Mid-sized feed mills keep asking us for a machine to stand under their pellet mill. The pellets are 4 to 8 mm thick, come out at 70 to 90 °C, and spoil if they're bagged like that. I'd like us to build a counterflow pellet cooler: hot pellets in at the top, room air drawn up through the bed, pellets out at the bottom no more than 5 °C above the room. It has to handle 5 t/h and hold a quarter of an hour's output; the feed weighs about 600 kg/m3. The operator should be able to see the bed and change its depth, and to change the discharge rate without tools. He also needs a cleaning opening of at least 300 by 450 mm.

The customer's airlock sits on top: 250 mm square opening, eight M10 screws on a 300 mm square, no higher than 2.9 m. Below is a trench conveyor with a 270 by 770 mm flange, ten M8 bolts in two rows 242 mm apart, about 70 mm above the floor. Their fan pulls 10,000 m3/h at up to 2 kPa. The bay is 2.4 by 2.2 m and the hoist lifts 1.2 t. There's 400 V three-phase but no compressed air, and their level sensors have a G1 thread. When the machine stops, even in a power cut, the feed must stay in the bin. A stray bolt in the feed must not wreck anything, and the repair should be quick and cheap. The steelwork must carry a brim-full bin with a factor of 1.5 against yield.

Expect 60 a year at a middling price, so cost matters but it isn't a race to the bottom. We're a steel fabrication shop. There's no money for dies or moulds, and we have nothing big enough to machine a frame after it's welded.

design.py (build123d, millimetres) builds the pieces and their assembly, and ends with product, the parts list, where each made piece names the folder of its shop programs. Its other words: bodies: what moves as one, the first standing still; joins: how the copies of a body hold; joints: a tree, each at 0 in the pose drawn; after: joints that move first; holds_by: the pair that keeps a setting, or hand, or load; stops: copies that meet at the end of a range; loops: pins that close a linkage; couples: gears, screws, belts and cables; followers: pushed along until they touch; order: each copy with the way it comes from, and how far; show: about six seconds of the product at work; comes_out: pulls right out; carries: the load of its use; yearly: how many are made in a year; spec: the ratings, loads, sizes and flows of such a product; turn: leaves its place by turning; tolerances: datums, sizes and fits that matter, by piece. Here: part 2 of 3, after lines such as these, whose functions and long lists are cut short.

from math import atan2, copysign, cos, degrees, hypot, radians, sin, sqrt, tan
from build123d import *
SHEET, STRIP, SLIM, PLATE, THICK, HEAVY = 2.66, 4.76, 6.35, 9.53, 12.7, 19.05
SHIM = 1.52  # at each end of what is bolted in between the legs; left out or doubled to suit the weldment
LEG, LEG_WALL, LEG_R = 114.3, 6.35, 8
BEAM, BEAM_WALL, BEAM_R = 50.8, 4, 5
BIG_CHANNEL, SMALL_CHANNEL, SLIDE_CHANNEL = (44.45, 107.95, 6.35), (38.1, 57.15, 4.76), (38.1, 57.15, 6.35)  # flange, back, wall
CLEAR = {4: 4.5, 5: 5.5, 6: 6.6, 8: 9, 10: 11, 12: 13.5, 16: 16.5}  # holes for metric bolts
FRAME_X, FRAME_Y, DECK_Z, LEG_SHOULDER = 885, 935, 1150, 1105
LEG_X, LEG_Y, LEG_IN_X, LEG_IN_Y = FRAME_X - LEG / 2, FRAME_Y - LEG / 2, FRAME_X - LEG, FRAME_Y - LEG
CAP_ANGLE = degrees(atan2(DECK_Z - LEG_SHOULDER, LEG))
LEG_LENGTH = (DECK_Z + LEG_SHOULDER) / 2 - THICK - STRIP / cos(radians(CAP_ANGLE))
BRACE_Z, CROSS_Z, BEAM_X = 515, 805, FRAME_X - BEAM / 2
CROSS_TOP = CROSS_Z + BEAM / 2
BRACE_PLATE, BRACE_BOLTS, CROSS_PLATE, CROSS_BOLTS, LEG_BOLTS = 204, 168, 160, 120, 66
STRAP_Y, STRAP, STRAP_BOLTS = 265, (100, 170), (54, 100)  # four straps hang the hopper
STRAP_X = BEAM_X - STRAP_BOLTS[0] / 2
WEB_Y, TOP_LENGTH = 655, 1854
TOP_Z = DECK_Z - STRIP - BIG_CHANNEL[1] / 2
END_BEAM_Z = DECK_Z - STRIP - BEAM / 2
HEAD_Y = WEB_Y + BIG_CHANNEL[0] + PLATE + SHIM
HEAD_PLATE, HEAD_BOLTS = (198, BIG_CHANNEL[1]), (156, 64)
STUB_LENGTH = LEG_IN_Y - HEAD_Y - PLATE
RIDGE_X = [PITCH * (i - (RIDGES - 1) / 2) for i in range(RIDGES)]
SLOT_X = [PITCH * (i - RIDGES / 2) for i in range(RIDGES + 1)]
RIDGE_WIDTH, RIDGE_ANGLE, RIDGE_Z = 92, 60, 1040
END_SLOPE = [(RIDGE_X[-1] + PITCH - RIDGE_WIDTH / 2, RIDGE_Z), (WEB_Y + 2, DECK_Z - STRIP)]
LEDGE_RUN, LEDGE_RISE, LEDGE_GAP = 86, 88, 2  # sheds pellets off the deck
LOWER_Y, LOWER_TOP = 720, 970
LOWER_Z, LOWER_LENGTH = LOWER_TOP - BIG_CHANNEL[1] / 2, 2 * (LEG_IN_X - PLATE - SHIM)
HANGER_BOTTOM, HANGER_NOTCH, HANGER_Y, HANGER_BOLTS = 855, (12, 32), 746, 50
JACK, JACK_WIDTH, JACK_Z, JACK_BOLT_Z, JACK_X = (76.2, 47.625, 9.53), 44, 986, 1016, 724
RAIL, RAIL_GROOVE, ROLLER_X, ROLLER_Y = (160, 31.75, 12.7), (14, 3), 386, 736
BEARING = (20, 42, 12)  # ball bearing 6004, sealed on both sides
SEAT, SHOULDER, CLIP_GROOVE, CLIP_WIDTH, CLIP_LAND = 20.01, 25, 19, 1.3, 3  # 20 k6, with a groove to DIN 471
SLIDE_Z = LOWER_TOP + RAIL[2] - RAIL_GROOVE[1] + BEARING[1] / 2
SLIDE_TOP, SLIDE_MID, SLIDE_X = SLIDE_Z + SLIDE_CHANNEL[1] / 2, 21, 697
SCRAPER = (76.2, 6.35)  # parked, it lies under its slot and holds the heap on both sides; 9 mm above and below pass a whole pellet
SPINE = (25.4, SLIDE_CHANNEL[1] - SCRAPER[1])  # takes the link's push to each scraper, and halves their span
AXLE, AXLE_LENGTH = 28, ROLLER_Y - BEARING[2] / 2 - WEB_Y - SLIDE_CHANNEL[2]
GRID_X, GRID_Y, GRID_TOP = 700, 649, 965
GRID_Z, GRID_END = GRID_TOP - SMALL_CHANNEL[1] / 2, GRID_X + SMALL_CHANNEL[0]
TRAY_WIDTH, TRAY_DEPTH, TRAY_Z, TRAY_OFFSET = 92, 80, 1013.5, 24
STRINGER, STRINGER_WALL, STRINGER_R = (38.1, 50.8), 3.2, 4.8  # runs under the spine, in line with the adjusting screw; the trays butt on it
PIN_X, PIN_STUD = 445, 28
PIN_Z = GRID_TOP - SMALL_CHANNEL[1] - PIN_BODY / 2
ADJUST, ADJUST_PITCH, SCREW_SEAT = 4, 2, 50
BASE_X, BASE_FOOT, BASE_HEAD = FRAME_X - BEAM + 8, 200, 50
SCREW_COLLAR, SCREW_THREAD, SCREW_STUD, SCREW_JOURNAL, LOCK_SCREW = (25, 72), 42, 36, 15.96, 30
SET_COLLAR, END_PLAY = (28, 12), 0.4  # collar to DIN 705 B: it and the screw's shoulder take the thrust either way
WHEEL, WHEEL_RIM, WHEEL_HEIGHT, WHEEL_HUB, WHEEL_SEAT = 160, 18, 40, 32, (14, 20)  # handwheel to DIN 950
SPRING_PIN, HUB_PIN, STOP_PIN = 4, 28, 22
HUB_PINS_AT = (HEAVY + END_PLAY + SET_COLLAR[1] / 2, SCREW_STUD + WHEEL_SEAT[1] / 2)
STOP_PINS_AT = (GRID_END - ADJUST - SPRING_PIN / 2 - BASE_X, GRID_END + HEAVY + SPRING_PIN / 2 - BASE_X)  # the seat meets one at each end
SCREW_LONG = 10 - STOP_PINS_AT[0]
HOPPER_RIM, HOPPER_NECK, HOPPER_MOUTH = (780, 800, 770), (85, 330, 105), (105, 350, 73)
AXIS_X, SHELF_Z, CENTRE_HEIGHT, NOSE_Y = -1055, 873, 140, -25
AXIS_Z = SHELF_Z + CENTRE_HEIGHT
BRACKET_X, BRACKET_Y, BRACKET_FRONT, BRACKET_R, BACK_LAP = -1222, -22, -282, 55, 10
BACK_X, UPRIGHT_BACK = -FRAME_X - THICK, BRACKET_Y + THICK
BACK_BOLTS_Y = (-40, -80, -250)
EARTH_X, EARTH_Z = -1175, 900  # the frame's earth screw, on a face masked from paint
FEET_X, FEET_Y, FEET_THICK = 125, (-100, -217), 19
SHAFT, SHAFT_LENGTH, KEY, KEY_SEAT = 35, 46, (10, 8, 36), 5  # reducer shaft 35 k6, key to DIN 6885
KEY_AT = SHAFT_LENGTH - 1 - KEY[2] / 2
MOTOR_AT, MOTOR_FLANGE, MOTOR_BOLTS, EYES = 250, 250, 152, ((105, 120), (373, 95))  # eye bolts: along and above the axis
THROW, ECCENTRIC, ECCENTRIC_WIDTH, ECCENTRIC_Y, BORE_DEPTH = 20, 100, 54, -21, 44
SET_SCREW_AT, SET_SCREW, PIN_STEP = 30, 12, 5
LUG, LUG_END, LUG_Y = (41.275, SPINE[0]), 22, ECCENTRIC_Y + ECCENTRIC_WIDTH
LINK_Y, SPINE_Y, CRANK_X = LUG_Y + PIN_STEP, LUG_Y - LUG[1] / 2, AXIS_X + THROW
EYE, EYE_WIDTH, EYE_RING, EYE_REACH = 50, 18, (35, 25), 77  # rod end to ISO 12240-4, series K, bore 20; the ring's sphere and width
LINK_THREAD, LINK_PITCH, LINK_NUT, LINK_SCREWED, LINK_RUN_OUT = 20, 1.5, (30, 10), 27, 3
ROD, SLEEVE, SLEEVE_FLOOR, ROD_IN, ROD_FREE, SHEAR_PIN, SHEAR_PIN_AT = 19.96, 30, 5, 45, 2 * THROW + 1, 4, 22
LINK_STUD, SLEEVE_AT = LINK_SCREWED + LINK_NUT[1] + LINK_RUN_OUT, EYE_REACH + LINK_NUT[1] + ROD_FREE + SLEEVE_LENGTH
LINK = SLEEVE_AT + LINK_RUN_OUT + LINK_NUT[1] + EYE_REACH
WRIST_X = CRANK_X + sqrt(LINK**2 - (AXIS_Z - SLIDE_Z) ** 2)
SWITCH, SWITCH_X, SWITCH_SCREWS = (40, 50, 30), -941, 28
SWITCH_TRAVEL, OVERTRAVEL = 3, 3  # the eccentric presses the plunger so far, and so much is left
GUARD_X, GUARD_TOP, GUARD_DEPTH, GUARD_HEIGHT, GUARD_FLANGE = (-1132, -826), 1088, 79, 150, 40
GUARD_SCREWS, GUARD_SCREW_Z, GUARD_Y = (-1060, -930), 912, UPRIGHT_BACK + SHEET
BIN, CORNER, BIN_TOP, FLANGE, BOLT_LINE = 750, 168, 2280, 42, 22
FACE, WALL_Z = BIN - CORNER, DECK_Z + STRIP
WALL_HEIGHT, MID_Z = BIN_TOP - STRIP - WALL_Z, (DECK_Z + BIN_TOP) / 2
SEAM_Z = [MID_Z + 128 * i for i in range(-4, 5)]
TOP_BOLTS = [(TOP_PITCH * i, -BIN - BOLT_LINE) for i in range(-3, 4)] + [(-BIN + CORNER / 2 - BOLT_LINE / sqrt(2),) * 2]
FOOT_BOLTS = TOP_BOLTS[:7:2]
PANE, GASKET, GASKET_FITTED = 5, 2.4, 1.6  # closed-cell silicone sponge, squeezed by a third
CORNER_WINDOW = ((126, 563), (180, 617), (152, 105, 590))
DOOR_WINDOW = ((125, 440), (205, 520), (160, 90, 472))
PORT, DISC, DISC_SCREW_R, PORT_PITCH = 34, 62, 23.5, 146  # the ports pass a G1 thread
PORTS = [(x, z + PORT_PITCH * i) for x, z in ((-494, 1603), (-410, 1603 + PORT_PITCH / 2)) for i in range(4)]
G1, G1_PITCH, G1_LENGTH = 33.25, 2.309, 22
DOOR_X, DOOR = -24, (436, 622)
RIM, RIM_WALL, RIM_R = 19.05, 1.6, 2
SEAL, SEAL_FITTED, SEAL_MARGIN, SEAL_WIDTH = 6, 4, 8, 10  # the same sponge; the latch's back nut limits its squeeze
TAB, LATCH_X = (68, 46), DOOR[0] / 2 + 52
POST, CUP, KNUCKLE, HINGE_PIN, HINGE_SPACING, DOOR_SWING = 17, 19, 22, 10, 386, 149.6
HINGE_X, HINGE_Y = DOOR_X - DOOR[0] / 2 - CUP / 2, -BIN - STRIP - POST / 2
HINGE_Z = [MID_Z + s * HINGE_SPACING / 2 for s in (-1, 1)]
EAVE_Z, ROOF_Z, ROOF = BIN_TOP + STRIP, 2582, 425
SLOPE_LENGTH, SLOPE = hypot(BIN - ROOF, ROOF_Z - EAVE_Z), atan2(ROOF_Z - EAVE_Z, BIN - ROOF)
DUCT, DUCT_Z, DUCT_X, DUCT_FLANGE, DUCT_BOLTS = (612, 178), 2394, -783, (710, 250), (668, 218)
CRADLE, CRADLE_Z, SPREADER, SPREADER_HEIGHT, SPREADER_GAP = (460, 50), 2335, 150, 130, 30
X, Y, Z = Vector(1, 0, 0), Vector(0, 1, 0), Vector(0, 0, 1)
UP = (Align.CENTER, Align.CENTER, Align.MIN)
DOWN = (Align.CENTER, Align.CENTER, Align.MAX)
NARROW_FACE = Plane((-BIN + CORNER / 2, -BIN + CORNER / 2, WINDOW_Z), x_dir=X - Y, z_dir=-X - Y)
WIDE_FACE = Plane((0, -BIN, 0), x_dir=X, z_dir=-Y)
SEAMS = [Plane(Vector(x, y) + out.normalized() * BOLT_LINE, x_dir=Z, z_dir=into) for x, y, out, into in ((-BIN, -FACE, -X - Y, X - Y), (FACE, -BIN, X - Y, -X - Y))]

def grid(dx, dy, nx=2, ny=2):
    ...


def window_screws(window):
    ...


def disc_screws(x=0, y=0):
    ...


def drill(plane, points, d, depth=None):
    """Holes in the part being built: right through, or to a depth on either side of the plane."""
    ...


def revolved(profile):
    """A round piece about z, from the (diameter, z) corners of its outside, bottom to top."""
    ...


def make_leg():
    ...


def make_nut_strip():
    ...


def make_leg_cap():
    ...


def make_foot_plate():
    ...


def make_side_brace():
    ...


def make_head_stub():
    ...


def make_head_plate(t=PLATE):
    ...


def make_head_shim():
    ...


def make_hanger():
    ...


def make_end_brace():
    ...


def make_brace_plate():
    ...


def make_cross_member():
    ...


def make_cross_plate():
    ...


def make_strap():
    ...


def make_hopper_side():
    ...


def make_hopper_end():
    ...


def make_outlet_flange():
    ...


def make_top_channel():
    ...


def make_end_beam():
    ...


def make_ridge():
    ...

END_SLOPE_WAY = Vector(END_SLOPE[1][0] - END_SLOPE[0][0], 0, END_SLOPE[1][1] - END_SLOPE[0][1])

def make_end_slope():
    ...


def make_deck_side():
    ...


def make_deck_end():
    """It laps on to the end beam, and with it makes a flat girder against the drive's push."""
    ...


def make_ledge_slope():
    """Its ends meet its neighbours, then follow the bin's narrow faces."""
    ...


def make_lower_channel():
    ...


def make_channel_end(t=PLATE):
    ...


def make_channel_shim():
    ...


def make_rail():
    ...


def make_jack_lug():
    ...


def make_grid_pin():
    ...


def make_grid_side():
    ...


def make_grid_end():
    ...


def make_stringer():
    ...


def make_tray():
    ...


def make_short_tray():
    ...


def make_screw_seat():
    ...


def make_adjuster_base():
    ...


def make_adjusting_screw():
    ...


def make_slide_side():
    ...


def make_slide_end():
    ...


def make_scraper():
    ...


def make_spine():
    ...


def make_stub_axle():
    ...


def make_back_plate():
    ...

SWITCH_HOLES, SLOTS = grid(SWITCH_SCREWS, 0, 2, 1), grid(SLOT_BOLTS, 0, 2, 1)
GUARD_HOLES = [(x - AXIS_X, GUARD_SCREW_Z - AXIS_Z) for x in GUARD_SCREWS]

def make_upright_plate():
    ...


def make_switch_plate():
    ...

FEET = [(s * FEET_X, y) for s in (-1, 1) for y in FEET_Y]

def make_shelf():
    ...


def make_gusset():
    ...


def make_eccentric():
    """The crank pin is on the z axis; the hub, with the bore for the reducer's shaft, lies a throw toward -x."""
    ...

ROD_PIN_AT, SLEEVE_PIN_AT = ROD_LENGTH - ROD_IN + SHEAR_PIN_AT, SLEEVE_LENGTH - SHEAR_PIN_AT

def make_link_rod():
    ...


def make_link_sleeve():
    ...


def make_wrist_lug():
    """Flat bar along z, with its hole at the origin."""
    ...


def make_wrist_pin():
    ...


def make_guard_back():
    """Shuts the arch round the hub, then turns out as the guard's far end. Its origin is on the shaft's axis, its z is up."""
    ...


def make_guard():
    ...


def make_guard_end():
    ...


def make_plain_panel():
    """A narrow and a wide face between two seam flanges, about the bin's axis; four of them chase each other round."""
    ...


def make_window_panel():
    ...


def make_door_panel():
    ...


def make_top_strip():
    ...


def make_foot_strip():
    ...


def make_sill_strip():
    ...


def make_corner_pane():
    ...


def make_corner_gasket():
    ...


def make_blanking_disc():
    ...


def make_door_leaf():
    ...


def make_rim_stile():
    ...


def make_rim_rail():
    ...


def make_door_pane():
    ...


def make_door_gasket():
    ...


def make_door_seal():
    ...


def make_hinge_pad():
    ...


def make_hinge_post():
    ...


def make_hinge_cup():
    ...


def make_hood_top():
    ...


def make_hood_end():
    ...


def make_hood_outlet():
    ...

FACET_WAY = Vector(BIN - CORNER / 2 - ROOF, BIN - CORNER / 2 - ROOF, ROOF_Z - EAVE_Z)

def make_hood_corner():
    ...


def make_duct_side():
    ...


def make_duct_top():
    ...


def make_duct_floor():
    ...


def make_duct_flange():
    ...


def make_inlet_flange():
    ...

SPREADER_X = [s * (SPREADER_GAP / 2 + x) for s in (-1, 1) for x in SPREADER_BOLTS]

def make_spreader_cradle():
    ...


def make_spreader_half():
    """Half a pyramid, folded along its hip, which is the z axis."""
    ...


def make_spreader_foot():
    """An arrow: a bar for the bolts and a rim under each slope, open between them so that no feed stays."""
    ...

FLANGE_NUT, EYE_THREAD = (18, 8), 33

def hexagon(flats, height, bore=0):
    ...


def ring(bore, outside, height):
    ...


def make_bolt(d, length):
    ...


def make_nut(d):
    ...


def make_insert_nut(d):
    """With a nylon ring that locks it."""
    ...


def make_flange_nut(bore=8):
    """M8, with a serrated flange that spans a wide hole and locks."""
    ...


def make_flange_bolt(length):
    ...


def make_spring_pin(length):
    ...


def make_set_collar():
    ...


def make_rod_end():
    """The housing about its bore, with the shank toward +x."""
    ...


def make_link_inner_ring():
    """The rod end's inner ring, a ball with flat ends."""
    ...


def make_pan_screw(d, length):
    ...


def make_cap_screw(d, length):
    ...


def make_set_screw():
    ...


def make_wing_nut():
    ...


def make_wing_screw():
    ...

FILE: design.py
def make_circlip(bore, outside, t):
    with BuildPart() as p:
        add(ring(bore, outside, t))
        Box(outside, 4, t, align=(Align.MIN, Align.CENTER, Align.MIN), mode=Mode.SUBTRACT)
    return p.part


def make_key():
    """Lies along z with its back toward +x."""
    with BuildPart() as p:
        with BuildSketch(Plane.YZ):
            SlotOverall(KEY[2], KEY[0], rotation=90)
        extrude(amount=KEY[1])
    return p.part

def make_output_shaft():
    with BuildPart() as p:
        add(revolved([(40, -20), (40, 0), (SHAFT, 0), (SHAFT, SHAFT_LENGTH)]))
        with Locations((SHAFT / 2 - KEY_SEAT, 0, KEY_AT)):
            add(make_key(), mode=Mode.SUBTRACT)
    return p.part


def make_reducer():
    """Along z from the shaft's shoulder toward the motor; y is up."""
    with BuildPart() as p:
        add(revolved([(105, 0), (116, 6), (116, 25), (150, 45), (180, 95), (240, 100), (240, 118), (218, 120), (218, 142), (240, 144),
                      (240, 180), (184, 186), (184, 228), (MOTOR_FLANGE, 236), (MOTOR_FLANGE, MOTOR_AT)]))
        with Locations((0, 0, 131)), PolarLocations(110, 6):
            Cylinder(11, 28)
        with Locations((0, 0, 180)), PolarLocations(107, 6):
            add(hexagon(16, 9))
        with BuildSketch(Plane.XY.offset(50)):
            with Locations((0, -CENTRE_HEIGHT)):
                Rectangle(290, FEET_THICK, align=(Align.CENTER, Align.MIN))
        extrude(amount=175)
        with BuildSketch(Plane.XY.offset(100)):
            Polygon((-145, FEET_THICK - CENTRE_HEIGHT), (145, FEET_THICK - CENTRE_HEIGHT), (105, -50), (-105, -50), align=None)
        extrude(amount=18)
        with Locations(Plane.XZ.offset(-110)), Locations((0, EYES[0][0])):
            Cylinder(12, 2 * (EYES[0][1] - 110))
        with Locations(Plane.XZ.offset(-120)), Locations((0, 160)):
            Cylinder(10, 16)  # breather
        drill(Plane.XY, [(0, 0)], 40.1, 20)
        drill(Plane.XZ.offset(CENTRE_HEIGHT), [(x, NOSE_Y - y) for x, y in FEET], CLEAR[12], FEET_THICK)
        drill(Plane.XY.offset(MOTOR_AT), grid(MOTOR_BOLTS, MOTOR_BOLTS), 12, 20)
        drill(Plane.XZ.offset(-EYES[0][1]), [(0, EYES[0][0])], 8, 16)
    return p.part


def make_motor():
    """Frame 90, flange mounted, in the reducer's coordinates."""
    cover, grille = 470, 560
    with BuildPart() as p:
        add(revolved([(MOTOR_FLANGE, MOTOR_AT), (MOTOR_FLANGE, MOTOR_AT + 13), (140, MOTOR_AT + 13), (140, 285), (160, 295), (160, cover),
                      (195, cover), (195, 522), (186, 538), (152, grille)]))
        fillet(p.edges().filter_by(GeomType.CIRCLE).filter_by_position(Axis.Z, 520, grille), 8)
        with Locations((0, 0, (305 + cover) / 2)), PolarLocations(85, 32):
            Box(18, 4, cover - 305)
        with BuildSketch(Plane.YZ.offset(-70)), Locations((10, 400)):
            RectangleRounded(90, 90, 8)
        extrude(amount=-66)  # terminal box
        with BuildSketch(Plane.YZ.offset(-136)), Locations((10, 400)):
            RectangleRounded(102, 102, 10)
        extrude(amount=-8)
        with BuildSketch(Plane.YZ.offset(-144)), Locations((10, 400)):
            RectangleRounded(88, 88, 12)
        extrude(amount=-12, taper=25)
        with Locations(Plane.YZ.offset(-144)), Locations((10, 400)), GridLocations(88, 88, 2, 2):
            Cylinder(4, 6)  # lid screws
        with Locations((0, 0, cover + 15)), PolarLocations(97, 3, start_angle=90):
            Cylinder(4, 7, rotation=(0, 90, 0))  # cover screws
        with Locations(Plane.XZ.offset(42)), Locations((-115, 400)):
            Cylinder(12, 16)  # cable entry
        with Locations(Plane.XZ.offset(-85)), Locations((0, EYES[1][0])):
            Cylinder(12, 2 * (EYES[1][1] - 85))
        with Locations((0, 0, grille - 2)):
            Cylinder(68, 40, align=DOWN, mode=Mode.SUBTRACT)
            with Locations((0, 0, -8)), PolarLocations(0, 3, start_angle=20, angular_range=180):
                Box(124, 4, 32, align=DOWN)  # fan
        with BuildSketch(Plane.XY.offset(grille)), Locations(*[c for c in grid(10, 10, 14, 14) if hypot(*c) < 66 and max(map(abs, c)) > 20]):
            Rectangle(7.5, 7.5)
        extrude(amount=-3, mode=Mode.SUBTRACT)
        drill(Plane.XY.offset(MOTOR_AT), grid(MOTOR_BOLTS, MOTOR_BOLTS), CLEAR[12], 14)
        drill(Plane.XZ.offset(-EYES[1][1]), [(0, EYES[1][0])], 8, 16)
    return p.part


def make_eye_bolt():
    with BuildPart() as p:
        add(revolved([(8, -13), (8, 0), (20, 0), (16, 6)]))
        with Locations((0, 0, 19)):
            Torus(14, 4, rotation=(90, 0, 0))
    return p.part


def make_limit_switch():
    """Its back lies on z = 0, and its plunger points along y."""
    with BuildPart() as p:
        Box(*SWITCH, align=UP)
        fillet(p.edges().filter_by(Axis.Z), 3)
        with Locations(Plane((0, -SWITCH[1] / 2, SWITCH[2] / 2), z_dir=-Y)):
            add(hexagon(20, 20))  # cable gland
        drill(Plane.XZ.offset(-SWITCH[1] / 2), [(0, SWITCH[2] / 2)], 10.1, 16 + OVERTRAVEL)
        drill(Plane.XY, SWITCH_HOLES, CLEAR[5])
    return p.part


def make_plunger():
    top = SWITCH_X - CRANK_X - ECCENTRIC / 2
    with BuildPart() as p:
        with Locations((0, top - 7, SWITCH[2] / 2)):
            Cylinder(7, 6)
            Cylinder(5, top - 7 - SWITCH[1] / 2 + 16, rotation=(90, 0, 0), align=UP)
    return p.part


def make_level_switch():
    """Rotary paddle switch; z = 0 is its seat, y is up."""
    with BuildPart() as p:
        add(revolved([(G1, -G1_LENGTH), (G1, 0), (54, 0), (54, 8), (44, 10), (44, 18), (62, 28), (70, 42), (70, 88), (77, 88), (77, 122), (66, 132)]))
        with Locations((0, 0, 112)), PolarLocations(38, 8, start_angle=22.5):
            Box(9, 7, 18)
        with Locations(Plane((0, -30, 68), z_dir=-Y)):
            Cylinder(12, 20, align=UP)
            add(revolved([(22, 20), (22, 44), (15, 52)]))
            with Locations((0, 0, 20), (0, 0, 32)):
                add(hexagon(24, 8))  # cable gland
        drill(Plane.XY.offset(132), [(0, 0)], 54, 1)
        drill(Plane.XY, [(0, 0)], 8.1, G1_LENGTH)
    return p.part


def make_paddle():
    with BuildPart() as p:
        with Locations((0, 0, G1_LENGTH)):
            Cylinder(4, 120, align=DOWN)
        with Locations((0, 0, -130)):
            Box(2, 30, 100)
    return p.part


def make_handwheel():
    (bore, hub), r, z = WHEEL_SEAT, (WHEEL - WHEEL_RIM) / 2, WHEEL_HEIGHT - WHEEL_RIM / 2
    with BuildPart() as p:
        Cylinder(WHEEL_HUB / 2, hub, align=UP)
        with Locations((0, 0, z)):
            Torus(r, WHEEL_RIM / 2)
        with BuildSketch(*[Plane.YZ.rotated((0, 0, a)) for a in (0, 120, 240)]):
            Polygon((bore / 2 + 2, hub - 10), (r, z - 3), (r, z + 3), (bore / 2 + 2, hub - 2), align=None)
        extrude(amount=4, both=True)  # spokes
        Hole(bore / 2)
        drill(Plane.YZ, [(0, hub / 2)], SPRING_PIN, WHEEL_HUB / 2 + 1)
    return p.part


# Where the copies go

def at(x, y, z, up=Z, right=None):
    """A place whose own z points along up and whose own x along right."""
    return Plane((x, y, z), x_dir=right or (Y if abs(up.X) else X), z_dir=up).location


def halves(*places):
    """These places, then the same turned half round the bin's axis."""
    return [Rot(0, 0, a) * place for a in (0, 180) for place in places]


def quarters(*places):
    return [Rot(0, 0, a) * place for a in (0, 90, 180, 270) for place in places]


def on(places, points, z=0, flip=False):
    """Fasteners at these points of each place, standing on its level z or hanging from it."""
    return [place * Pos(x, y, z) * Rot(180 * flip, 0, 0) for place in places for x, y in points]


ENDS, MIDDLE = (-1, 1), [(0, 0)]
BRACE_PLATES = halves(*[at(-LEG_X, s * LEG_IN_Y, BRACE_Z, Y * -s, X * s) for s in ENDS])
CROSS_PLATES = halves(*[at(-LEG_X, s * LEG_IN_Y, CROSS_Z, Y * -s, X * s) for s in ENDS])

HEADS = halves(*[at(s * LEG_X, -HEAD_Y, TOP_Z, -Y) for s in ENDS])
HANGER_FACES = halves(*[at(s * LEG_IN_X, -HANGER_Y, LOWER_Z, X * s, Y * s) for s in ENDS])
STRAPS = halves(*[at(-STRAP_X, s * STRAP_Y, CROSS_TOP) for s in ENDS])

STRAP_OUTER, STRAP_INNER = grid(*STRAP_BOLTS)[:2], grid(*STRAP_BOLTS)[2:]
HANGER_HOLES = grid(0, HANGER_BOLTS, 1, 2) + [(0, JACK_BOLT_Z - LOWER_Z)]
GRID_PINS = halves(*[at(s * PIN_X, -LOWER_Y, PIN_Z, Y) for s in ENDS])
ROLLERS = halves(*[at(s * ROLLER_X, BEARING[2] / 2 - ROLLER_Y, SLIDE_Z, -Y) for s in ENDS])
LINK_WAY = Vector(WRIST_X - CRANK_X, 0, SLIDE_Z - AXIS_Z).normalized()
LINK_PLACE = at(CRANK_X, LINK_Y + EYE_RING[1] / 2, AXIS_Z, Y, LINK_WAY)
LINK_EYES = [LINK_PLACE, LINK_PLACE * Pos(LINK, 0) * Rot(0, 0, 180)]
ADJUSTER = at(BASE_X, SPINE_Y, GRID_Z, X)
LOCK = at(BASE_X + HEAVY / 2, SPINE_Y - SCREW_JOURNAL / 2 - LOCK_SCREW, GRID_Z, -Y, Z)
GEAR_MOTOR, CRANK = at(AXIS_X, NOSE_Y, AXIS_Z, -Y), at(AXIS_X, NOSE_Y, AXIS_Z, Y)
UPRIGHT = at(AXIS_X, UPRIGHT_BACK, AXIS_Z, -Y)
SWITCH_SEAT, EARTH = at(SWITCH_X, UPRIGHT_BACK, AXIS_Z, Y, -Z), at(EARTH_X, UPRIGHT_BACK, EARTH_Z, Y)
LIMIT_SWITCH = SWITCH_SEAT * Pos(0, 0, SLIM)
END_PANELS = halves(Rot(0, 0, 90))
WINDOWS = halves(NARROW_FACE.location)
DOOR_PLACE = at(DOOR_X, -BIN - SEAL_FITTED, MID_Z, -Y)
PORT_PLACES = on([WIDE_FACE.location], PORTS)
LATCH = at(DOOR_X + LATCH_X, -BIN, MID_Z, -Y)
HOOD_END = at(-BIN, 0, EAVE_Z, Vector(-sin(SLOPE), 0, cos(SLOPE)), -Y)
LEDGE_UP = Vector(0, LEDGE_RISE, LEDGE_RUN).normalized()
SPREADERS = halves(at(SPREADER_GAP / 2, 0, CRADLE_Z))
SEAM_PLACES = quarters(SEAMS[0].location)

PLACES = {
    "Leg": halves(*[at(s * LEG_X, -LEG_Y, THICK) for s in ENDS]),
    "Nut strip": halves(*[at(s * LEG_X, -LEG_IN_Y - LEG_WALL, THICK, -Y) for s in ENDS]),
    "Leg cap": halves(*[at(s * LEG_X, -LEG_Y, THICK + LEG_LENGTH) * Rot(CAP_ANGLE, 0, 0) for s in ENDS]),
    "Foot plate": halves(*[at(s * LEG_X, -LEG_Y, 0) for s in ENDS]),
    "Side brace": halves(at(0, -LEG_Y, BRACE_Z, X)),
    "Head stub": halves(*[at(s * LEG_X, STUB_LENGTH / 2 - LEG_IN_Y, DECK_Z - LEG / 2, Y) for s in ENDS]),
    "Head plate": HEADS,
    "Hanger": halves(*[at(s * (LEG_IN_X + PLATE / 2) + PLATE / 2, -HANGER_Y, LOWER_Z, -X, -Y) for s in ENDS]),
    "End brace": halves(at(-LEG_X, 0, BRACE_Z, Y)),
    "Brace plate": BRACE_PLATES,
    "Cross member": halves(at(-BEAM_X, 0, CROSS_Z, Y)),
    "Cross plate": CROSS_PLATES,
    "Brace bolt": on(BRACE_PLATES, grid(LEG_BOLTS, BRACE_BOLTS), PLATE),
    "Cross bolt": on(CROSS_PLATES, grid(LEG_BOLTS, CROSS_BOLTS), PLATE),
    "Hopper side": halves(at(0, 0, 0, X)),
    "Hopper end": halves(at(0, 0, 0, -Y)),
    "Outlet flange": [at(0, 0, HOPPER_MOUTH[2] - STRIP)],
    "Strap": STRAPS,
    "Strap bolt": on(STRAPS, STRAP_OUTER, -BEAM_WALL, True),
    "Hopper bolt": on(STRAPS, STRAP_INNER, -SHEET, True),
    "Strap nut": on(STRAPS, STRAP_OUTER + STRAP_INNER, STRIP),
    "Lower channel": halves(at(0, -LOWER_Y, LOWER_Z, Z, -Y)),
    "Channel end": on(HANGER_FACES, MIDDLE, -PLATE - SHIM),
    "Channel shim": on(HANGER_FACES, MIDDLE, -SHIM),
    "Rail": halves(*[at(s * ROLLER_X, -ROLLER_Y, LOWER_TOP) for s in ENDS]),
    "Jack lug": halves(*[at(s * LEG_IN_X, -HANGER_Y, JACK_Z, Y * s, X * -s) for s in ENDS]),
    "Hanger bolt": on(HANGER_FACES, HANGER_HOLES, PLATE),
    "Hanger nut": on(HANGER_FACES, HANGER_HOLES[:2], -PLATE - SHIM, True),
    "Lug nut": on(HANGER_FACES, HANGER_HOLES[2:], -JACK[2], True),
    "Jack screw": halves(*[at(s * JACK_X, -HANGER_Y, LOWER_TOP - BIG_CHANNEL[2], -Z) for s in ENDS]),
    "Jack nut": halves(*[at(s * JACK_X, -HANGER_Y, JACK_Z + JACK[2]) for s in ENDS]),  # locks the screw
    "Grid pin": GRID_PINS,
    "Pin nut": on(GRID_PINS, MIDDLE, -BIG_CHANNEL[2], True),
    "Grid side": halves(at(0, -GRID_Y, GRID_Z, Z, -Y)),
    "Grid end": halves(at(-GRID_X, 0, GRID_Z, Z, -X)),
    "Stringer": [at(0, SPINE_Y, GRID_Z, X)],
    "Tray": [at(x + TRAY_OFFSET, SPINE_Y - STRINGER[0] / 2, TRAY_Z, -Y) for x in SLOT_X],
    "Short tray": [at(x + TRAY_OFFSET, GRID_Y, TRAY_Z, -Y) for x in SLOT_X],
    "Screw seat": [at(GRID_END, SPINE_Y, GRID_Z, X)],
    "Adjuster base": [ADJUSTER],
    "Adjusting screw": [ADJUSTER],
    "Lock screw": [LOCK],
    "Thrust collar": on([ADJUSTER], MIDDLE, HEAVY + END_PLAY),
    "Handwheel": on([ADJUSTER], MIDDLE, SCREW_STUD),
    "Handwheel pin": [at(BASE_X + x, SPINE_Y, GRID_Z, Y) for x in HUB_PINS_AT],
    "Stop pin": [at(BASE_X + x, SPINE_Y, GRID_Z, Y) for x in STOP_PINS_AT],
    "Slide side": [Pos(SLIDE_MID, 0) * place for place in halves(at(0, -WEB_Y, SLIDE_Z, Z, -Y))],
    "Slide end": [Pos(SLIDE_MID, 0) * place for place in halves(at(-SLIDE_X, 0, SLIDE_Z, Z, -X))],
    "Spine": [at(SLIDE_MID, SPINE_Y, SLIDE_TOP - SCRAPER[1] - SPINE[1] / 2, X)],
    "Scraper": [at(x, 0, SLIDE_TOP - SCRAPER[1] / 2, Y) for x in SLOT_X],
    "Stub axle": on(ROLLERS, MIDDLE, -AXLE_LENGTH),
    "Roller inner ring": ROLLERS,
    "Roller": ROLLERS,
    "Shaft clip": on(ROLLERS, MIDDLE, BEARING[2]) + on(LINK_EYES, MIDDLE, EYE_RING[1] / 2),
    "Wrist lug": [at(WRIST_X, SPINE_Y, SLIDE_Z, X)],
    "Wrist pin": [at(WRIST_X, LUG_Y, SLIDE_Z, Y)],
    "Wrist nut": [at(WRIST_X, LUG_Y - LUG[1], SLIDE_Z, -Y)],
    "Top channel": halves(at(0, -WEB_Y, TOP_Z, Z, -Y)),
    "Closing plate": on(HEADS, MIDDLE, -PLATE - SHIM),
    "Head shim": on(HEADS, MIDDLE, -SHIM),
    "End beam": [at(s * BEAM_X, 0, END_BEAM_Z, Y) for s in ENDS],
    "Ridge": [at(x, 0, RIDGE_Z, -Y) for x in RIDGE_X],
    "End slope": halves(at(END_SLOPE[0][0], 0, RIDGE_Z, Y.cross(END_SLOPE_WAY), Y)),
    "Deck side": halves(at(0, 0, DECK_Z - STRIP)),
    "Deck end": on(END_PANELS, MIDDLE, DECK_Z - STRIP),
    "Ledge slope": quarters(at(0, -WEB_Y - LEDGE_GAP - SHEET * LEDGE_UP.Y, DECK_Z, LEDGE_UP, -X)),
    "Head bolt": on(HEADS, grid(*HEAD_BOLTS), PLATE),
    "Head nut": on(HEADS, grid(*HEAD_BOLTS), -PLATE - SHIM, True),
    "Back plate": [at(BACK_X, 0, AXIS_Z, X)],
    "Upright plate": [UPRIGHT],
    "Shelf": [at(AXIS_X, 0, SHELF_Z - PLATE)],
    "Gusset": [at(BRACKET_X + PLATE, BRACKET_Y, SHELF_Z, -X, -Y)],
    "Bracket bolt, thread lock": [at(BEAM_WALL - FRAME_X, y, END_BEAM_Z, X) for y in BACK_BOLTS_Y],
    "Reducer": [GEAR_MOTOR],
    "Motor": [GEAR_MOTOR],
    "Output shaft": [CRANK],
    "Motor bolt": on([GEAR_MOTOR], grid(MOTOR_BOLTS, MOTOR_BOLTS), MOTOR_AT + 13),
    "Eye bolt": [at(AXIS_X, NOSE_Y - along, AXIS_Z + high, Z, X - Y) for along, high in EYES],
    "Shelf bolt": on([at(AXIS_X, 0, SHELF_Z)], FEET, -PLATE, True),
    "Shelf nut": on([at(AXIS_X, 0, SHELF_Z)], FEET, FEET_THICK),
    "Key": [CRANK * Pos(SHAFT / 2 - KEY_SEAT, 0, KEY_AT)],
    "Eccentric": [at(CRANK_X, ECCENTRIC_Y, AXIS_Z, Y)],
    "Set screw, thread lock": [at(AXIS_X - SHAFT / 2 - SET_SCREW, ECCENTRIC_Y + SET_SCREW_AT, AXIS_Z, -X)],
    "Link rod": [LINK_PLACE * at(EYE_REACH - LINK_SCREWED + LINK_STUD, 0, 0, X)],
    "Link sleeve": [LINK_PLACE * at(SLEEVE_AT, 0, 0, -X)],
    "Shear pin": [LINK_PLACE * at(SLEEVE_AT - SLEEVE_PIN_AT, SLEEVE / 2, 0, -Y)],
    "Link nut": [eye * at(EYE_REACH, 0, 0, X) for eye in LINK_EYES],
    "Link inner ring": LINK_EYES,
    "Rod end": LINK_EYES,
    "Earth washer": [EARTH],
    "Earth screw": on([EARTH], MIDDLE, 1.6),
    "Switch plate": [SWITCH_SEAT],
    "Slot bolt, thread lock": on([SWITCH_SEAT], SLOTS, SLIM),
    "Limit switch": [LIMIT_SWITCH],
    "Plunger": [LIMIT_SWITCH],
    "Switch screw, thread lock": on([LIMIT_SWITCH], SWITCH_HOLES, SWITCH[2]),
    "Guard back": [at(AXIS_X, GUARD_Y, AXIS_Z)],
    "Guard": [at(0, GUARD_Y, GUARD_TOP, X)],
    "Guard end": [at(GUARD_X[0] - SHEET, GUARD_Y, GUARD_TOP, X)],
    "Guard screw, thread lock": on([UPRIGHT], GUARD_HOLES, -2 * SHEET, True),
    "Door panel": [Location()],
    "Window panel": [Rot(0, 0, 180)],
    "Plain panel": END_PANELS,
    "Top strip": quarters(at(0, 0, BIN_TOP - STRIP)),
    "Sill strip": halves(at(0, 0, DECK_Z)),
    "Foot strip": on(END_PANELS, MIDDLE, DECK_Z),
    "Seam bolt": on(SEAM_PLACES, [(z, 0) for z in SEAM_Z], -SHEET, True),
    "Seam nut": on(SEAM_PLACES, [(z, 0) for z in SEAM_Z], SHEET),
    "Deck bolt": on(END_PANELS, FOOT_BOLTS, WALL_Z),
    "Deck nut": on(END_PANELS, FOOT_BOLTS, DECK_Z - STRIP, True),
    "Corner gasket": WINDOWS,
    "Corner pane": on(WINDOWS, MIDDLE, GASKET_FITTED),
    "Window screw": on(WINDOWS, window_screws(CORNER_WINDOW), GASKET_FITTED + PANE),
    "Window nut": on(WINDOWS, window_screws(CORNER_WINDOW), -SHEET, True),
    "Blanking disc": PORT_PLACES[1:],
    "Disc screw": on(PORT_PLACES[1:], disc_screws(), SHEET),
    "Disc nut": on(PORT_PLACES[1:], disc_screws(), -SHEET, True),
    "Switch gasket": PORT_PLACES[:1],
    "Level switch": on(PORT_PLACES[:1], MIDDLE, GASKET_FITTED),
    "Paddle": on(PORT_PLACES[:1], MIDDLE, GASKET_FITTED),
    "Switch nut": on(PORT_PLACES[:1], MIDDLE, -SHEET, True),
    "Hinge pad": [at(HINGE_X - 7, -BIN, z - KNUCKLE / 2 - 1, -Y) for z in HINGE_Z],
    "Hinge post": [at(HINGE_X, HINGE_Y, z) for z in HINGE_Z],
    "Hinge cup": [at(HINGE_X, HINGE_Y, z) for z in HINGE_Z],
    "Door leaf": [DOOR_PLACE],
    "Rim stile": [DOOR_PLACE * place for place in halves(at((DOOR[0] - RIM) / 2, 0, STRIP + RIM / 2, Y))],
    "Rim rail": [DOOR_PLACE * place for place in halves(at(0, (DOOR[1] - RIM) / 2, STRIP + RIM / 2, X))],
    "Door seal": on([DOOR_PLACE], MIDDLE, -SEAL),
    "Door gasket": on([DOOR_PLACE], MIDDLE, STRIP),
    "Door pane": on([DOOR_PLACE], MIDDLE, STRIP + GASKET_FITTED),
    "Door screw": on([DOOR_PLACE], window_screws(DOOR_WINDOW), STRIP + GASKET_FITTED + PANE),
    "Door nut": on([DOOR_PLACE], window_screws(DOOR_WINDOW), 0, True),
    "Latch bolt": on([LATCH], MIDDLE, -SHEET, True),
    "Latch back nut": [LATCH],
    "Wing nut": on([LATCH], MIDDLE, SEAL_FITTED + STRIP),
    "Hood strip": quarters(at(0, 0, BIN_TOP)),
    "Hood top": [at(0, 0, EAVE_Z, X)],
    "Hood outlet": [HOOD_END],
    "Hood end": [Rot(0, 0, 180) * HOOD_END],
    "Hood corner": quarters(at(CORNER / 2 - BIN, CORNER / 2 - BIN, EAVE_Z, (X - Y).cross(FACET_WAY), X - Y)),
    "Duct side": [at(DUCT_X, s * (DUCT[0] + SHEET) / 2 + SHEET / 2, DUCT_Z, -Y) for s in ENDS],
    "Duct top": [at(DUCT_X, 0, DUCT_Z + DUCT[1], Z, -Y)],
    "Duct floor": [at(DUCT_X, 0, DUCT_Z - SHEET, Z, -Y)],
    "Duct flange": [at(DUCT_X - STRIP, 0, DUCT_Z + DUCT[1] / 2, X)],
    "Inlet flange": [at(0, 0, ROOF_Z + SHEET)],
    "Spreader cradle": [at(0, 0, CRADLE_Z, -Y)],
    "Spreader foot": SPREADERS,
    "Spreader half": [place * at(0, 0, PLATE + SPREADER_HEIGHT, Vector(SPREADER, 0, -SPREADER_HEIGHT), Y) for place in SPREADERS],
    "Spreader bolt, thread lock": [at(x, 0, CRADLE_Z - STRIP, -Z) for x in SPREADER_X],
    "Hood bolt": on(quarters(at(0, 0, BIN_TOP)), TOP_BOLTS, -STRIP, True),
    "Hood nut": on(quarters(at(0, 0, BIN_TOP)), TOP_BOLTS, STRIP),
}


def placed(name, part):
    return [place * part for place in PLACES[name]]


if __name__ == "__main__":
    assembly = Compound(children=[
        *placed("Leg", make_leg()),  # Leg
        *placed("Nut strip", make_nut_strip()),  # Nut strip
        *placed("Leg cap", make_leg_cap()),  # Leg cap
        *placed("Foot plate", make_foot_plate()),  # Foot plate
        *placed("Side brace", make_side_brace()),  # Side brace
        *placed("Head stub", make_head_stub()),  # Head stub
        *placed("Head plate", make_head_plate()),  # Head plate
        *placed("Hanger", make_hanger()),  # Hanger
        *placed("End brace", make_end_brace()),  # End brace
        *placed("Brace plate", make_brace_plate()),  # Brace plate
        *placed("Cross member", make_cross_member()),  # Cross member
        *placed("Cross plate", make_cross_plate()),  # Cross plate

        *placed("Brace bolt", make_bolt(10, 30)),  # Brace bolt
        *placed("Cross bolt", make_bolt(10, 30)),  # Cross bolt
        *placed("Hopper side", make_hopper_side()),  # Hopper side

        *placed("Hopper end", make_hopper_end()),  # Hopper end
        *placed("Outlet flange", make_outlet_flange()),  # Outlet flange
        *placed("Strap", make_strap()),  # Strap
        *placed("Strap bolt", make_cap_screw(8, 25)),  # Strap bolt
        *placed("Hopper bolt", make_flange_bolt(25)),  # Hopper bolt
        *placed("Strap nut", make_flange_nut()),  # Strap nut
        *placed("Lower channel", make_lower_channel()),  # Lower channel
        *placed("Channel end", make_channel_end()),  # Channel end
        *placed("Channel shim", make_channel_shim()),  # Channel shim
        *placed("Rail", make_rail()),  # Rail
        *placed("Jack lug", make_jack_lug()),  # Jack lug
        *placed("Hanger bolt", make_bolt(10, 35)),  # Hanger bolt
        *placed("Hanger nut", make_nut(10)),  # Hanger nut
        *placed("Lug nut", make_nut(10)),  # Lug nut
        *placed("Jack screw", make_bolt(10, 40)),  # Jack screw
        *placed("Jack nut", hexagon(16, 5, 10)),  # Jack nut
        *placed("Grid pin", make_grid_pin()),  # Grid pin
        *placed("Pin nut", make_nut(16)),  # Pin nut
        *placed("Grid side", make_grid_side()),  # Grid side
        *placed("Grid end", make_grid_end()),  # Grid end
        *placed("Stringer", make_stringer()),  # Stringer
        *placed("Tray", make_tray()),  # Tray
        *placed("Short tray", make_short_tray()),  # Short tray
        *placed("Screw seat", make_screw_seat()),  # Screw seat
        *placed("Adjuster base", make_adjuster_base()),  # Adjuster base
        *placed("Adjusting screw", make_adjusting_screw()),  # Adjusting screw
        *placed("Lock screw", make_wing_screw()),  # Lock screw
        *placed("Thrust collar", make_set_collar()),  # Thrust collar
        *placed("Handwheel", make_handwheel()),  # Handwheel
        *placed("Handwheel pin", make_spring_pin(HUB_PIN)),  # Handwheel pin
        *placed("Stop pin", make_spring_pin(STOP_PIN)),  # Stop pin
        *placed("Slide side", make_slide_side()),  # Slide side
        *placed("Slide end", make_slide_end()),  # Slide end
        *placed("Spine", make_spine()),  # Spine
        *placed("Scraper", make_scraper()),  # Scraper
        *placed("Stub axle", make_stub_axle()),  # Stub axle
        *placed("Roller inner ring", ring(BEARING[0], 27, BEARING[2])),  # Roller inner ring
        *placed("Roller", ring(27.6, *BEARING[1:])),  # Roller
        *placed("Shaft clip", make_circlip(CLIP_GROOVE, 24.2, 1.2)),  # Shaft clip
        *placed("Wrist lug", make_wrist_lug()),  # Wrist lug
        *placed("Wrist pin", make_wrist_pin()),  # Wrist pin
        *placed("Wrist nut", make_insert_nut(16)),  # Wrist nut
        *placed("Top channel", make_top_channel()),  # Top channel
        *placed("Closing plate", make_head_plate()),  # Closing plate
        *placed("Head shim", make_head_shim()),  # Head shim
        *placed("End beam", make_end_beam()),  # End beam
        *placed("Ridge", make_ridge()),  # Ridge
        *placed("End slope", make_end_slope()),  # End slope
        *placed("Deck side", make_deck_side()),  # Deck side
        *placed("Deck end", make_deck_end()),  # Deck end
        *placed("Ledge slope", make_ledge_slope()),  # Ledge slope
        *placed("Head bolt", make_bolt(12, 35)),  # Head bolt
        *placed("Head nut", make_nut(12)),  # Head nut
        *placed("Back plate", make_back_plate()),  # Back plate
        *placed("Upright plate", make_upright_plate()),  # Upright plate
        *placed("Shelf", make_shelf()),  # Shelf
        *placed("Gusset", make_gusset()),  # Gusset
        *placed("Bracket bolt, thread lock", make_cap_screw(10, 16)),  # Bracket bolt, thread lock
        *placed("Reducer", make_reducer()),  # Reducer
        *placed("Motor", make_motor()),  # Motor
        *placed("Output shaft", make_output_shaft()),  # Output shaft
        *placed("Motor bolt", make_bolt(12, 30)),  # Motor bolt
        *placed("Eye bolt", make_eye_bolt()),  # Eye bolt
        *placed("Shelf bolt", make_bolt(12, 45)),  # Shelf bolt
        *placed("Shelf nut", make_insert_nut(12)),  # Shelf nut
        *placed("Key", make_key()),  # Key
        *placed("Eccentric", make_eccentric()),  # Eccentric
        *placed("Set screw, thread lock", make_set_screw()),  # Set screw, thread lock
        *placed("Link rod", make_link_rod()),  # Link rod
        *placed("Link sleeve", make_link_sleeve()),  # Link sleeve
        *placed("Shear pin", revolved([(SHEAR_PIN, 0), (SHEAR_PIN, SLEEVE)])),  # Shear pin
        *placed("Link nut", hexagon(*LINK_NUT, LINK_THREAD)),  # Link nut
        *placed("Link inner ring", make_link_inner_ring()),  # Link inner ring
        *placed("Rod end", make_rod_end()),  # Rod end
        *placed("Earth washer", ring(8.4, 16, 1.6)),  # Earth washer
        *placed("Earth screw", make_bolt(8, 12)),  # Earth screw
        *placed("Switch plate", make_switch_plate()),  # Switch plate
        *placed("Slot bolt, thread lock", make_bolt(6, 16)),  # Slot bolt, thread lock
        *placed("Limit switch", make_limit_switch()),  # Limit switch
        *placed("Plunger", make_plunger()),  # Plunger
        *placed("Switch screw, thread lock", make_pan_screw(5, 35)),  # Switch screw, thread lock
        *placed("Guard back", make_guard_back()),  # Guard back
        *placed("Guard", make_guard()),  # Guard
        *placed("Guard end", make_guard_end()),  # Guard end
        *placed("Guard screw, thread lock", make_bolt(6, 16)),  # Guard screw, thread lock
        *placed("Door panel", make_door_panel()),  # Door panel
        *placed("Window panel", make_window_panel()),  # Window panel
        *placed("Plain panel", make_plain_panel()),  # Plain panel
        *placed("Top strip", make_top_strip()),  # Top strip
        *placed("Sill strip", make_sill_strip()),  # Sill strip
        *placed("Foot strip", make_foot_strip()),  # Foot strip
        *placed("Seam bolt", make_flange_bolt(16)),  # Seam bolt
        *placed("Seam nut", make_flange_nut()),  # Seam nut
        *placed("Deck bolt", make_flange_bolt(20)),  # Deck bolt
        *placed("Deck nut", make_flange_nut()),  # Deck nut
        *placed("Corner gasket", make_corner_gasket()),  # Corner gasket
        *placed("Corner pane", make_corner_pane()),  # Corner pane
        *placed("Window screw", make_pan_screw(5, 20)),  # Window screw
        *placed("Window nut", make_insert_nut(5)),  # Window nut
        *placed("Blanking disc", make_blanking_disc()),  # Blanking disc
        *placed("Disc screw", make_pan_screw(4, 12)),  # Disc screw
        *placed("Disc nut", make_insert_nut(4)),  # Disc nut
        *placed("Switch gasket", ring(PORT, 56, 2)),  # Switch gasket
        *placed("Level switch", make_level_switch()),  # Level switch
        *placed("Paddle", make_paddle()),  # Paddle
        *placed("Switch nut", hexagon(41, 8, G1)),  # Switch nut
        *placed("Hinge pad", make_hinge_pad()),  # Hinge pad
        *placed("Hinge post", make_hinge_post()),  # Hinge post
        *placed("Hinge cup", make_hinge_cup()),  # Hinge cup
        *placed("Door leaf", make_door_leaf()),  # Door leaf
        *placed("Rim stile", make_rim_stile()),  # Rim stile
        *placed("Rim rail", make_rim_rail()),  # Rim rail
        *placed("Door seal", make_door_seal()),  # Door seal
        *placed("Door gasket", make_door_gasket()),  # Door gasket
        *placed("Door pane", make_door_pane()),  # Door pane
        *placed("Door screw", make_pan_screw(5, 20)),  # Door screw
        *placed("Door nut", make_insert_nut(5)),  # Door nut
        *placed("Latch bolt", make_bolt(8, 25)),  # Latch bolt
        *placed("Latch back nut", hexagon(13, 4, 8)),  # Latch back nut
        *placed("Wing nut", make_wing_nut()),  # Wing nut
        *placed("Hood strip", make_top_strip()),  # Hood strip
        *placed("Hood top", make_hood_top()),  # Hood top
        *placed("Hood outlet", make_hood_outlet()),  # Hood outlet
        *placed("Hood end", make_hood_end()),  # Hood end
        *placed("Hood corner", make_hood_corner()),  # Hood corner
        *placed("Duct side", make_duct_side()),  # Duct side
        *placed("Duct top", make_duct_top()),  # Duct top
        *placed("Duct floor", make_duct_floor()),  # Duct floor
        *placed("Duct flange", make_duct_flange()),  # Duct flange
        *placed("Inlet flange", make_inlet_flange()),  # Inlet flange
        *placed("Spreader cradle", make_spreader_cradle()),  # Spreader cradle
        *placed("Spreader foot", make_spreader_foot()),  # Spreader foot
        *placed("Spreader half", make_spreader_half()),  # Spreader half
        *placed("Spreader bolt, thread lock", make_bolt(8, 16)),  # Spreader bolt, thread lock
        *placed("Hood bolt", make_flange_bolt(25)),  # Hood bolt
        *placed("Hood nut", make_flange_nut()),  # Hood nut
    ])


# The product

def copies(*names, part=0, of=1):
    """The copies of these pieces; or one of the equal runs that they fall into."""
    return [f"{n}-{i + 1}" for n in names for i in range(len(PLACES[n])) if i * of // len(PLACES[n]) == part]


def half(k, *names):
    return copies(*names, part=k, of=2)


def joined(kind, parent, *children):
    """Each copy of the children to the parent's copy that it belongs to."""
    n = len(PLACES[parent])
    return [[child, f"{parent}-{k + 1}", kind] for k in range(n) for child in copies(*children, part=k, of=n)]


def welded(first, second):
    return [[a, b, "weld"] for a in first for b in second]


def put(names, way, travel=150):
    return {"put": [names] if isinstance(names, str) else names, "from": [round(v, 4) for v in Vector(way).normalized()], "travel": travel}


def fit(names, travel=60, sign=1):
    """Steps that bring each copy in along its own z axis, those that come the same way together."""
    ways = {}
    for name in names:
        piece, number = name.rsplit("-", 1)
        ways.setdefault(tuple(round(sign * v, 4) + 0.0 for v in PLACES[piece][int(number) - 1].z_axis.direction), []).append(name)
    return [put(group, way, travel) for way, group in ways.items()]


def reach(piece, runs, travel, *then):
    """Fasteners that come in from the side and then go along their axes; the way is given for the first run round the bin."""
    return [{"put": step["put"], "path": [Vector(step["from"]) * travel, *[move.rotate(Axis.Z, 360 * k / runs) for move in then]]}
            for k in range(runs) for step in fit(copies(piece, part=k, of=runs))]


def group(name, first, *steps):
    return {"group": name, "steps": [{"put": [first] if isinstance(first, str) else first}, *steps]}


def from_below(name, place):
    """A deck nut comes in under the end beam, clear of the drive."""
    x, y, _ = place.position
    return {"put": [name], "path": [-80 * Z, (copysign(WEB_Y - 30, y) - y) * Y, copysign(300, x) * X]}


def made(finish, *names, material="mild steel S235", **more):
    return {n: {"folder": n.lower().replace(" ", "_"), "material": material, "finish": finish, **more} for n in names}


def bought(what, *names, **more):
    return {n: {"bought": what, **more} for n in names}


def thread(male, d, pitch, start, end):
    return {"male": male, "d": d, "pitch": pitch, "from": start, "to": end}


def flange_bolts(length, *names):
    return bought(f"serrated flange bolt DIN 6921 M8x{length}, 8.8", *names, finish="zinc steel", material="steel", grams=8 + length / 3,
                  threads=[thread(True, 8, 1.25, [0, 0, 0], [0, 0, -length])])


GREEN, WHITE = "#6cb845 paint", "#e8e9ef paint"
# Motor and switches leave the works unwired. Their terminal box, their glands and the earth screw are cabled on site
# to the plant's cabinet, which has the fuses, the overload relay, the timer and the emergency stop, and takes the
# frequency inverter that comes in the box
GEAR_MOTOR_NAME = "cycloidal gear motor with brake and thermal protector, foot mounted, 400 V 1.5 kW, 59:1, 25 rpm"
ROD_END_NAME = "self-aligning roller bearing rod end ISO 12240-4 K, bore 20, female M20x1.5, sealed"
LEVEL_SWITCH_NAME = "rotary paddle level switch G1, 230 V 3 W, for 120 C"
LIMIT_SWITCH_NAME = "roller plunger limit switch 250 V 5 A"
SIDES, PANELS = (-Y, Y), ["Door panel-1", "Plain panel-1", "Window panel-1", "Plain panel-2"]
SKIRTS = ["Sill strip-1", "Foot strip-1", "Sill strip-2", "Foot strip-2"]
HOOD_SLOPES = ["Hood top-1", "Hood end-1", "Hood top-1", "Hood outlet-1"]
DECKS = ["Deck side-1", "Deck end-1", "Deck side-2", "Deck end-2"]
DUCT_WALLS = copies("Duct side", "Duct top", "Duct floor")
ADJUST_TURN, LOCK_TURN, LATCH_TURN = 360 * ADJUST / ADJUST_PITCH, 15 * 360, 11 * 360
K6 = [-0.008, 0.005]  # the bearing seats' limits, from the sizes as drawn

product = {
    "name": "Counterflow pellet cooler",
    "yearly": 60,
    "pieces": {
        # The nut strips go through the paint shop with their frames, but stay bare inside the legs
        **made(GREEN, "Leg", "Nut strip", "Leg cap", "Foot plate", "Side brace", "Head stub", "Head plate", "Hanger", "End brace", "Brace plate", "Cross member",
               "Cross plate", "Strap", "Lower channel", "Channel end", "Rail", "Jack lug", "Grid pin", "Grid side", "Grid end", "Stringer", "Tray", "Short tray",
               "Adjuster base", "Slide side", "Slide end", "Spine", "Scraper", "Wrist lug", "Top channel", "End beam", "Ridge", "End slope",
               "Deck side", "Deck end", "Ledge slope", "Back plate", "Upright plate", "Shelf", "Gusset", "Guard back", "Guard", "Guard end",
               "Switch plate", "Blanking disc", "Door leaf", "Rim stile", "Rim rail", "Hinge cup"),
        **made(WHITE, "Hopper side", "Hopper end", "Outlet flange", "Door panel", "Window panel", "Plain panel", "Top strip", "Sill strip", "Foot strip",
               "Hinge pad", "Hinge post", "Hood top", "Hood outlet", "Hood end", "Hood corner", "Duct side", "Duct top", "Duct floor", "Duct flange",
               "Inlet flange", "Spreader cradle", "Spreader foot", "Spreader half"),
        "Closing plate": made(GREEN, "Head plate")["Head plate"],
        "Hood strip": made(WHITE, "Top strip")["Top strip"],
        **made(GREEN, "Stub axle", material="structural steel S355"),
        **made(GREEN, "Eccentric", material="steel C45"),
        **made(GREEN, "Screw seat", threads=[thread(False, 16, ADJUST_PITCH, [0, 0, 0], [0, 0, HEAVY])]),
        **made("zinc steel", "Wrist pin", material="steel C45"),
        **made("zinc steel", "Adjusting screw", material="steel C45", threads=[thread(True, 16, ADJUST_PITCH, [0, 0, -SCREW_LONG], [0, 0, SCREW_THREAD - SCREW_LONG])]),
        **made("zinc steel", "Link rod", "Link sleeve", material="steel C45"),
        **made("zinc steel", "Channel shim", "Head shim", material="galvanised steel DX51D"),
        **made("clear", "Corner pane", "Door pane", material="PC"),
        **made("white rubber", "Corner gasket", "Door seal", material="foam"),
        **made("#6cb845 rubber", "Door gasket", material="foam"),
        **bought(GEAR_MOTOR_NAME, "Reducer", finish="#1244b4 paint", material="cast iron", grams=30000,
                 threads=[thread(False, 12, 1.75, [x, y, MOTOR_AT], [x, y, MOTOR_AT - 20]) for x, y in grid(MOTOR_BOLTS, MOTOR_BOLTS)]
                 + [thread(False, 8, 1.25, [0, EYES[0][1], EYES[0][0]], [0, EYES[0][1] - 16, EYES[0][0]])]),
        **bought(GEAR_MOTOR_NAME, "Motor", finish="#467885 paint", material="cast iron", grams=27000,
                 threads=[thread(False, 8, 1.25, [0, EYES[1][1], EYES[1][0]], [0, EYES[1][1] - 16, EYES[1][0]])]),
        **bought(GEAR_MOTOR_NAME, "Output shaft", finish="steel", material="steel C45", grams=550),
        **bought("eye bolt DIN 580 M8", "Eye bolt", finish="zinc steel", material="steel", grams=60, threads=[thread(True, 8, 1.25, [0, 0, 0], [0, 0, -13])]),
        **bought("parallel key DIN 6885 A 10 x 8 x 36", "Key", finish="steel", material="steel C45", grams=21),
        **bought(LIMIT_SWITCH_NAME, "Limit switch", finish="dark grey plastic", material="PA6-GF30", grams=110),
        **bought(LIMIT_SWITCH_NAME, "Plunger", finish="steel", material="steel", grams=20),
        **bought(LEVEL_SWITCH_NAME, "Level switch", finish="#d8d4cf paint", material="aluminium", grams=900,
                 threads=[thread(True, G1, G1_PITCH, [0, 0, 0], [0, 0, -G1_LENGTH])]),
        **bought(LEVEL_SWITCH_NAME, "Paddle", finish="stainless steel", material="stainless steel 304", grams=90),
        **bought("flat gasket for G1, 34 x 56 x 2", "Switch gasket", finish="black rubber", material="rubber EPDM", grams=4),
        **bought("back nut G1", "Switch nut", finish="stainless steel", material="stainless steel 304", grams=37, threads=[thread(False, G1, G1_PITCH, [0, 0, 0], [0, 0, 8])]),
        **bought("handwheel DIN 950, 160 across, bore 14", "Handwheel", finish="black paint", material="cast iron", grams=1000),
        **bought("set collar DIN 705 B 16", "Thrust collar", finish="zinc steel", material="steel", grams=37),
        **bought("wing screw DIN 316 M8x30", "Lock screw", finish="zinc steel", material="steel", grams=28, threads=[thread(True, 8, 1.25, [0, 0, 0], [0, 0, -LOCK_SCREW])]),
        **bought("spring pin ISO 8752 4 x 28", "Handwheel pin", finish="blackened steel", material="spring steel", grams=2),
        **bought("spring pin ISO 8752 4 x 22", "Stop pin", finish="blackened steel", material="spring steel", grams=1.5),
        **bought("circlip DIN 471 20 x 1.2", "Shaft clip", finish="blackened steel", material="spring steel", grams=1.5),
        **bought("BEARING 6004", "Roller inner ring", "Roller", finish=GREEN),
        **bought(ROD_END_NAME, "Link inner ring", finish="steel", material="bearing steel 100Cr6", grams=40),
        **bought(ROD_END_NAME, "Rod end", finish="zinc steel", material="steel", grams=350,
                 threads=[thread(False, LINK_THREAD, LINK_PITCH, [EYE_REACH, 0, 0], [EYE_REACH - EYE_THREAD, 0, 0])]),
        **bought("grooved pin ISO 8740 4 x 30, unhardened", "Shear pin", finish="steel", material="free-cutting steel 11SMnPb30", grams=3),
        **bought("ISO4035 M20x1.5", "Link nut"),
        **bought("ISO7045 M4x12", "Disc screw"),
        **bought("ISO7045 M5x20", "Window screw", "Door screw", finish="brass"),
        **bought("ISO7045 M5x35", "Switch screw, thread lock"),
        **bought("ISO4026 M8x12", "Set screw, thread lock"),
        **bought("ISO4017 M6x16", "Slot bolt, thread lock", "Guard screw, thread lock"),
        **bought("ISO4017 M8x12", "Earth screw"),
        **bought("ISO7089 M8", "Earth washer"),
        **bought("ISO4017 M8x16", "Spreader bolt, thread lock"),
        **bought("ISO4017 M8x25", "Latch bolt"),
        **flange_bolts(16, "Seam bolt"), **flange_bolts(20, "Deck bolt"), **flange_bolts(25, "Hopper bolt", "Hood bolt"),
        **bought("ISO4762 M8x25", "Strap bolt"),
        **bought("ISO4017 M10x30", "Brace bolt", "Cross bolt"),
        **bought("ISO4017 M10x35", "Hanger bolt"),
        **bought("ISO4017 M10x40", "Jack screw"),
        **bought("ISO4017 M12x30", "Motor bolt"),
        **bought("ISO4017 M12x35", "Head bolt"),
        **bought("ISO4017 M12x45", "Shelf bolt"),
        **bought("ISO4762 M10x16", "Bracket bolt, thread lock"),
        **bought("serrated flange nut DIN 6923 M8", "Strap nut", "Seam nut", "Deck nut", "Hood nut", finish="zinc steel", material="steel", grams=7,
                 threads=[thread(False, 8, 1.25, [0, 0, 0], [0, 0, FLANGE_NUT[1]])]),
        **bought("ISO4032 M10", "Hanger nut", "Lug nut"),
        **bought("ISO4032 M12", "Head nut"),
        **bought("ISO10511 M4", "Disc nut"),
        **bought("ISO7040 M5", "Window nut", "Door nut"),
        **bought("ISO7040 M12", "Shelf nut"),
        **bought("ISO7040 M16", "Wrist nut"),
        **bought("ISO4032 M16", "Pin nut", finish=GREEN),
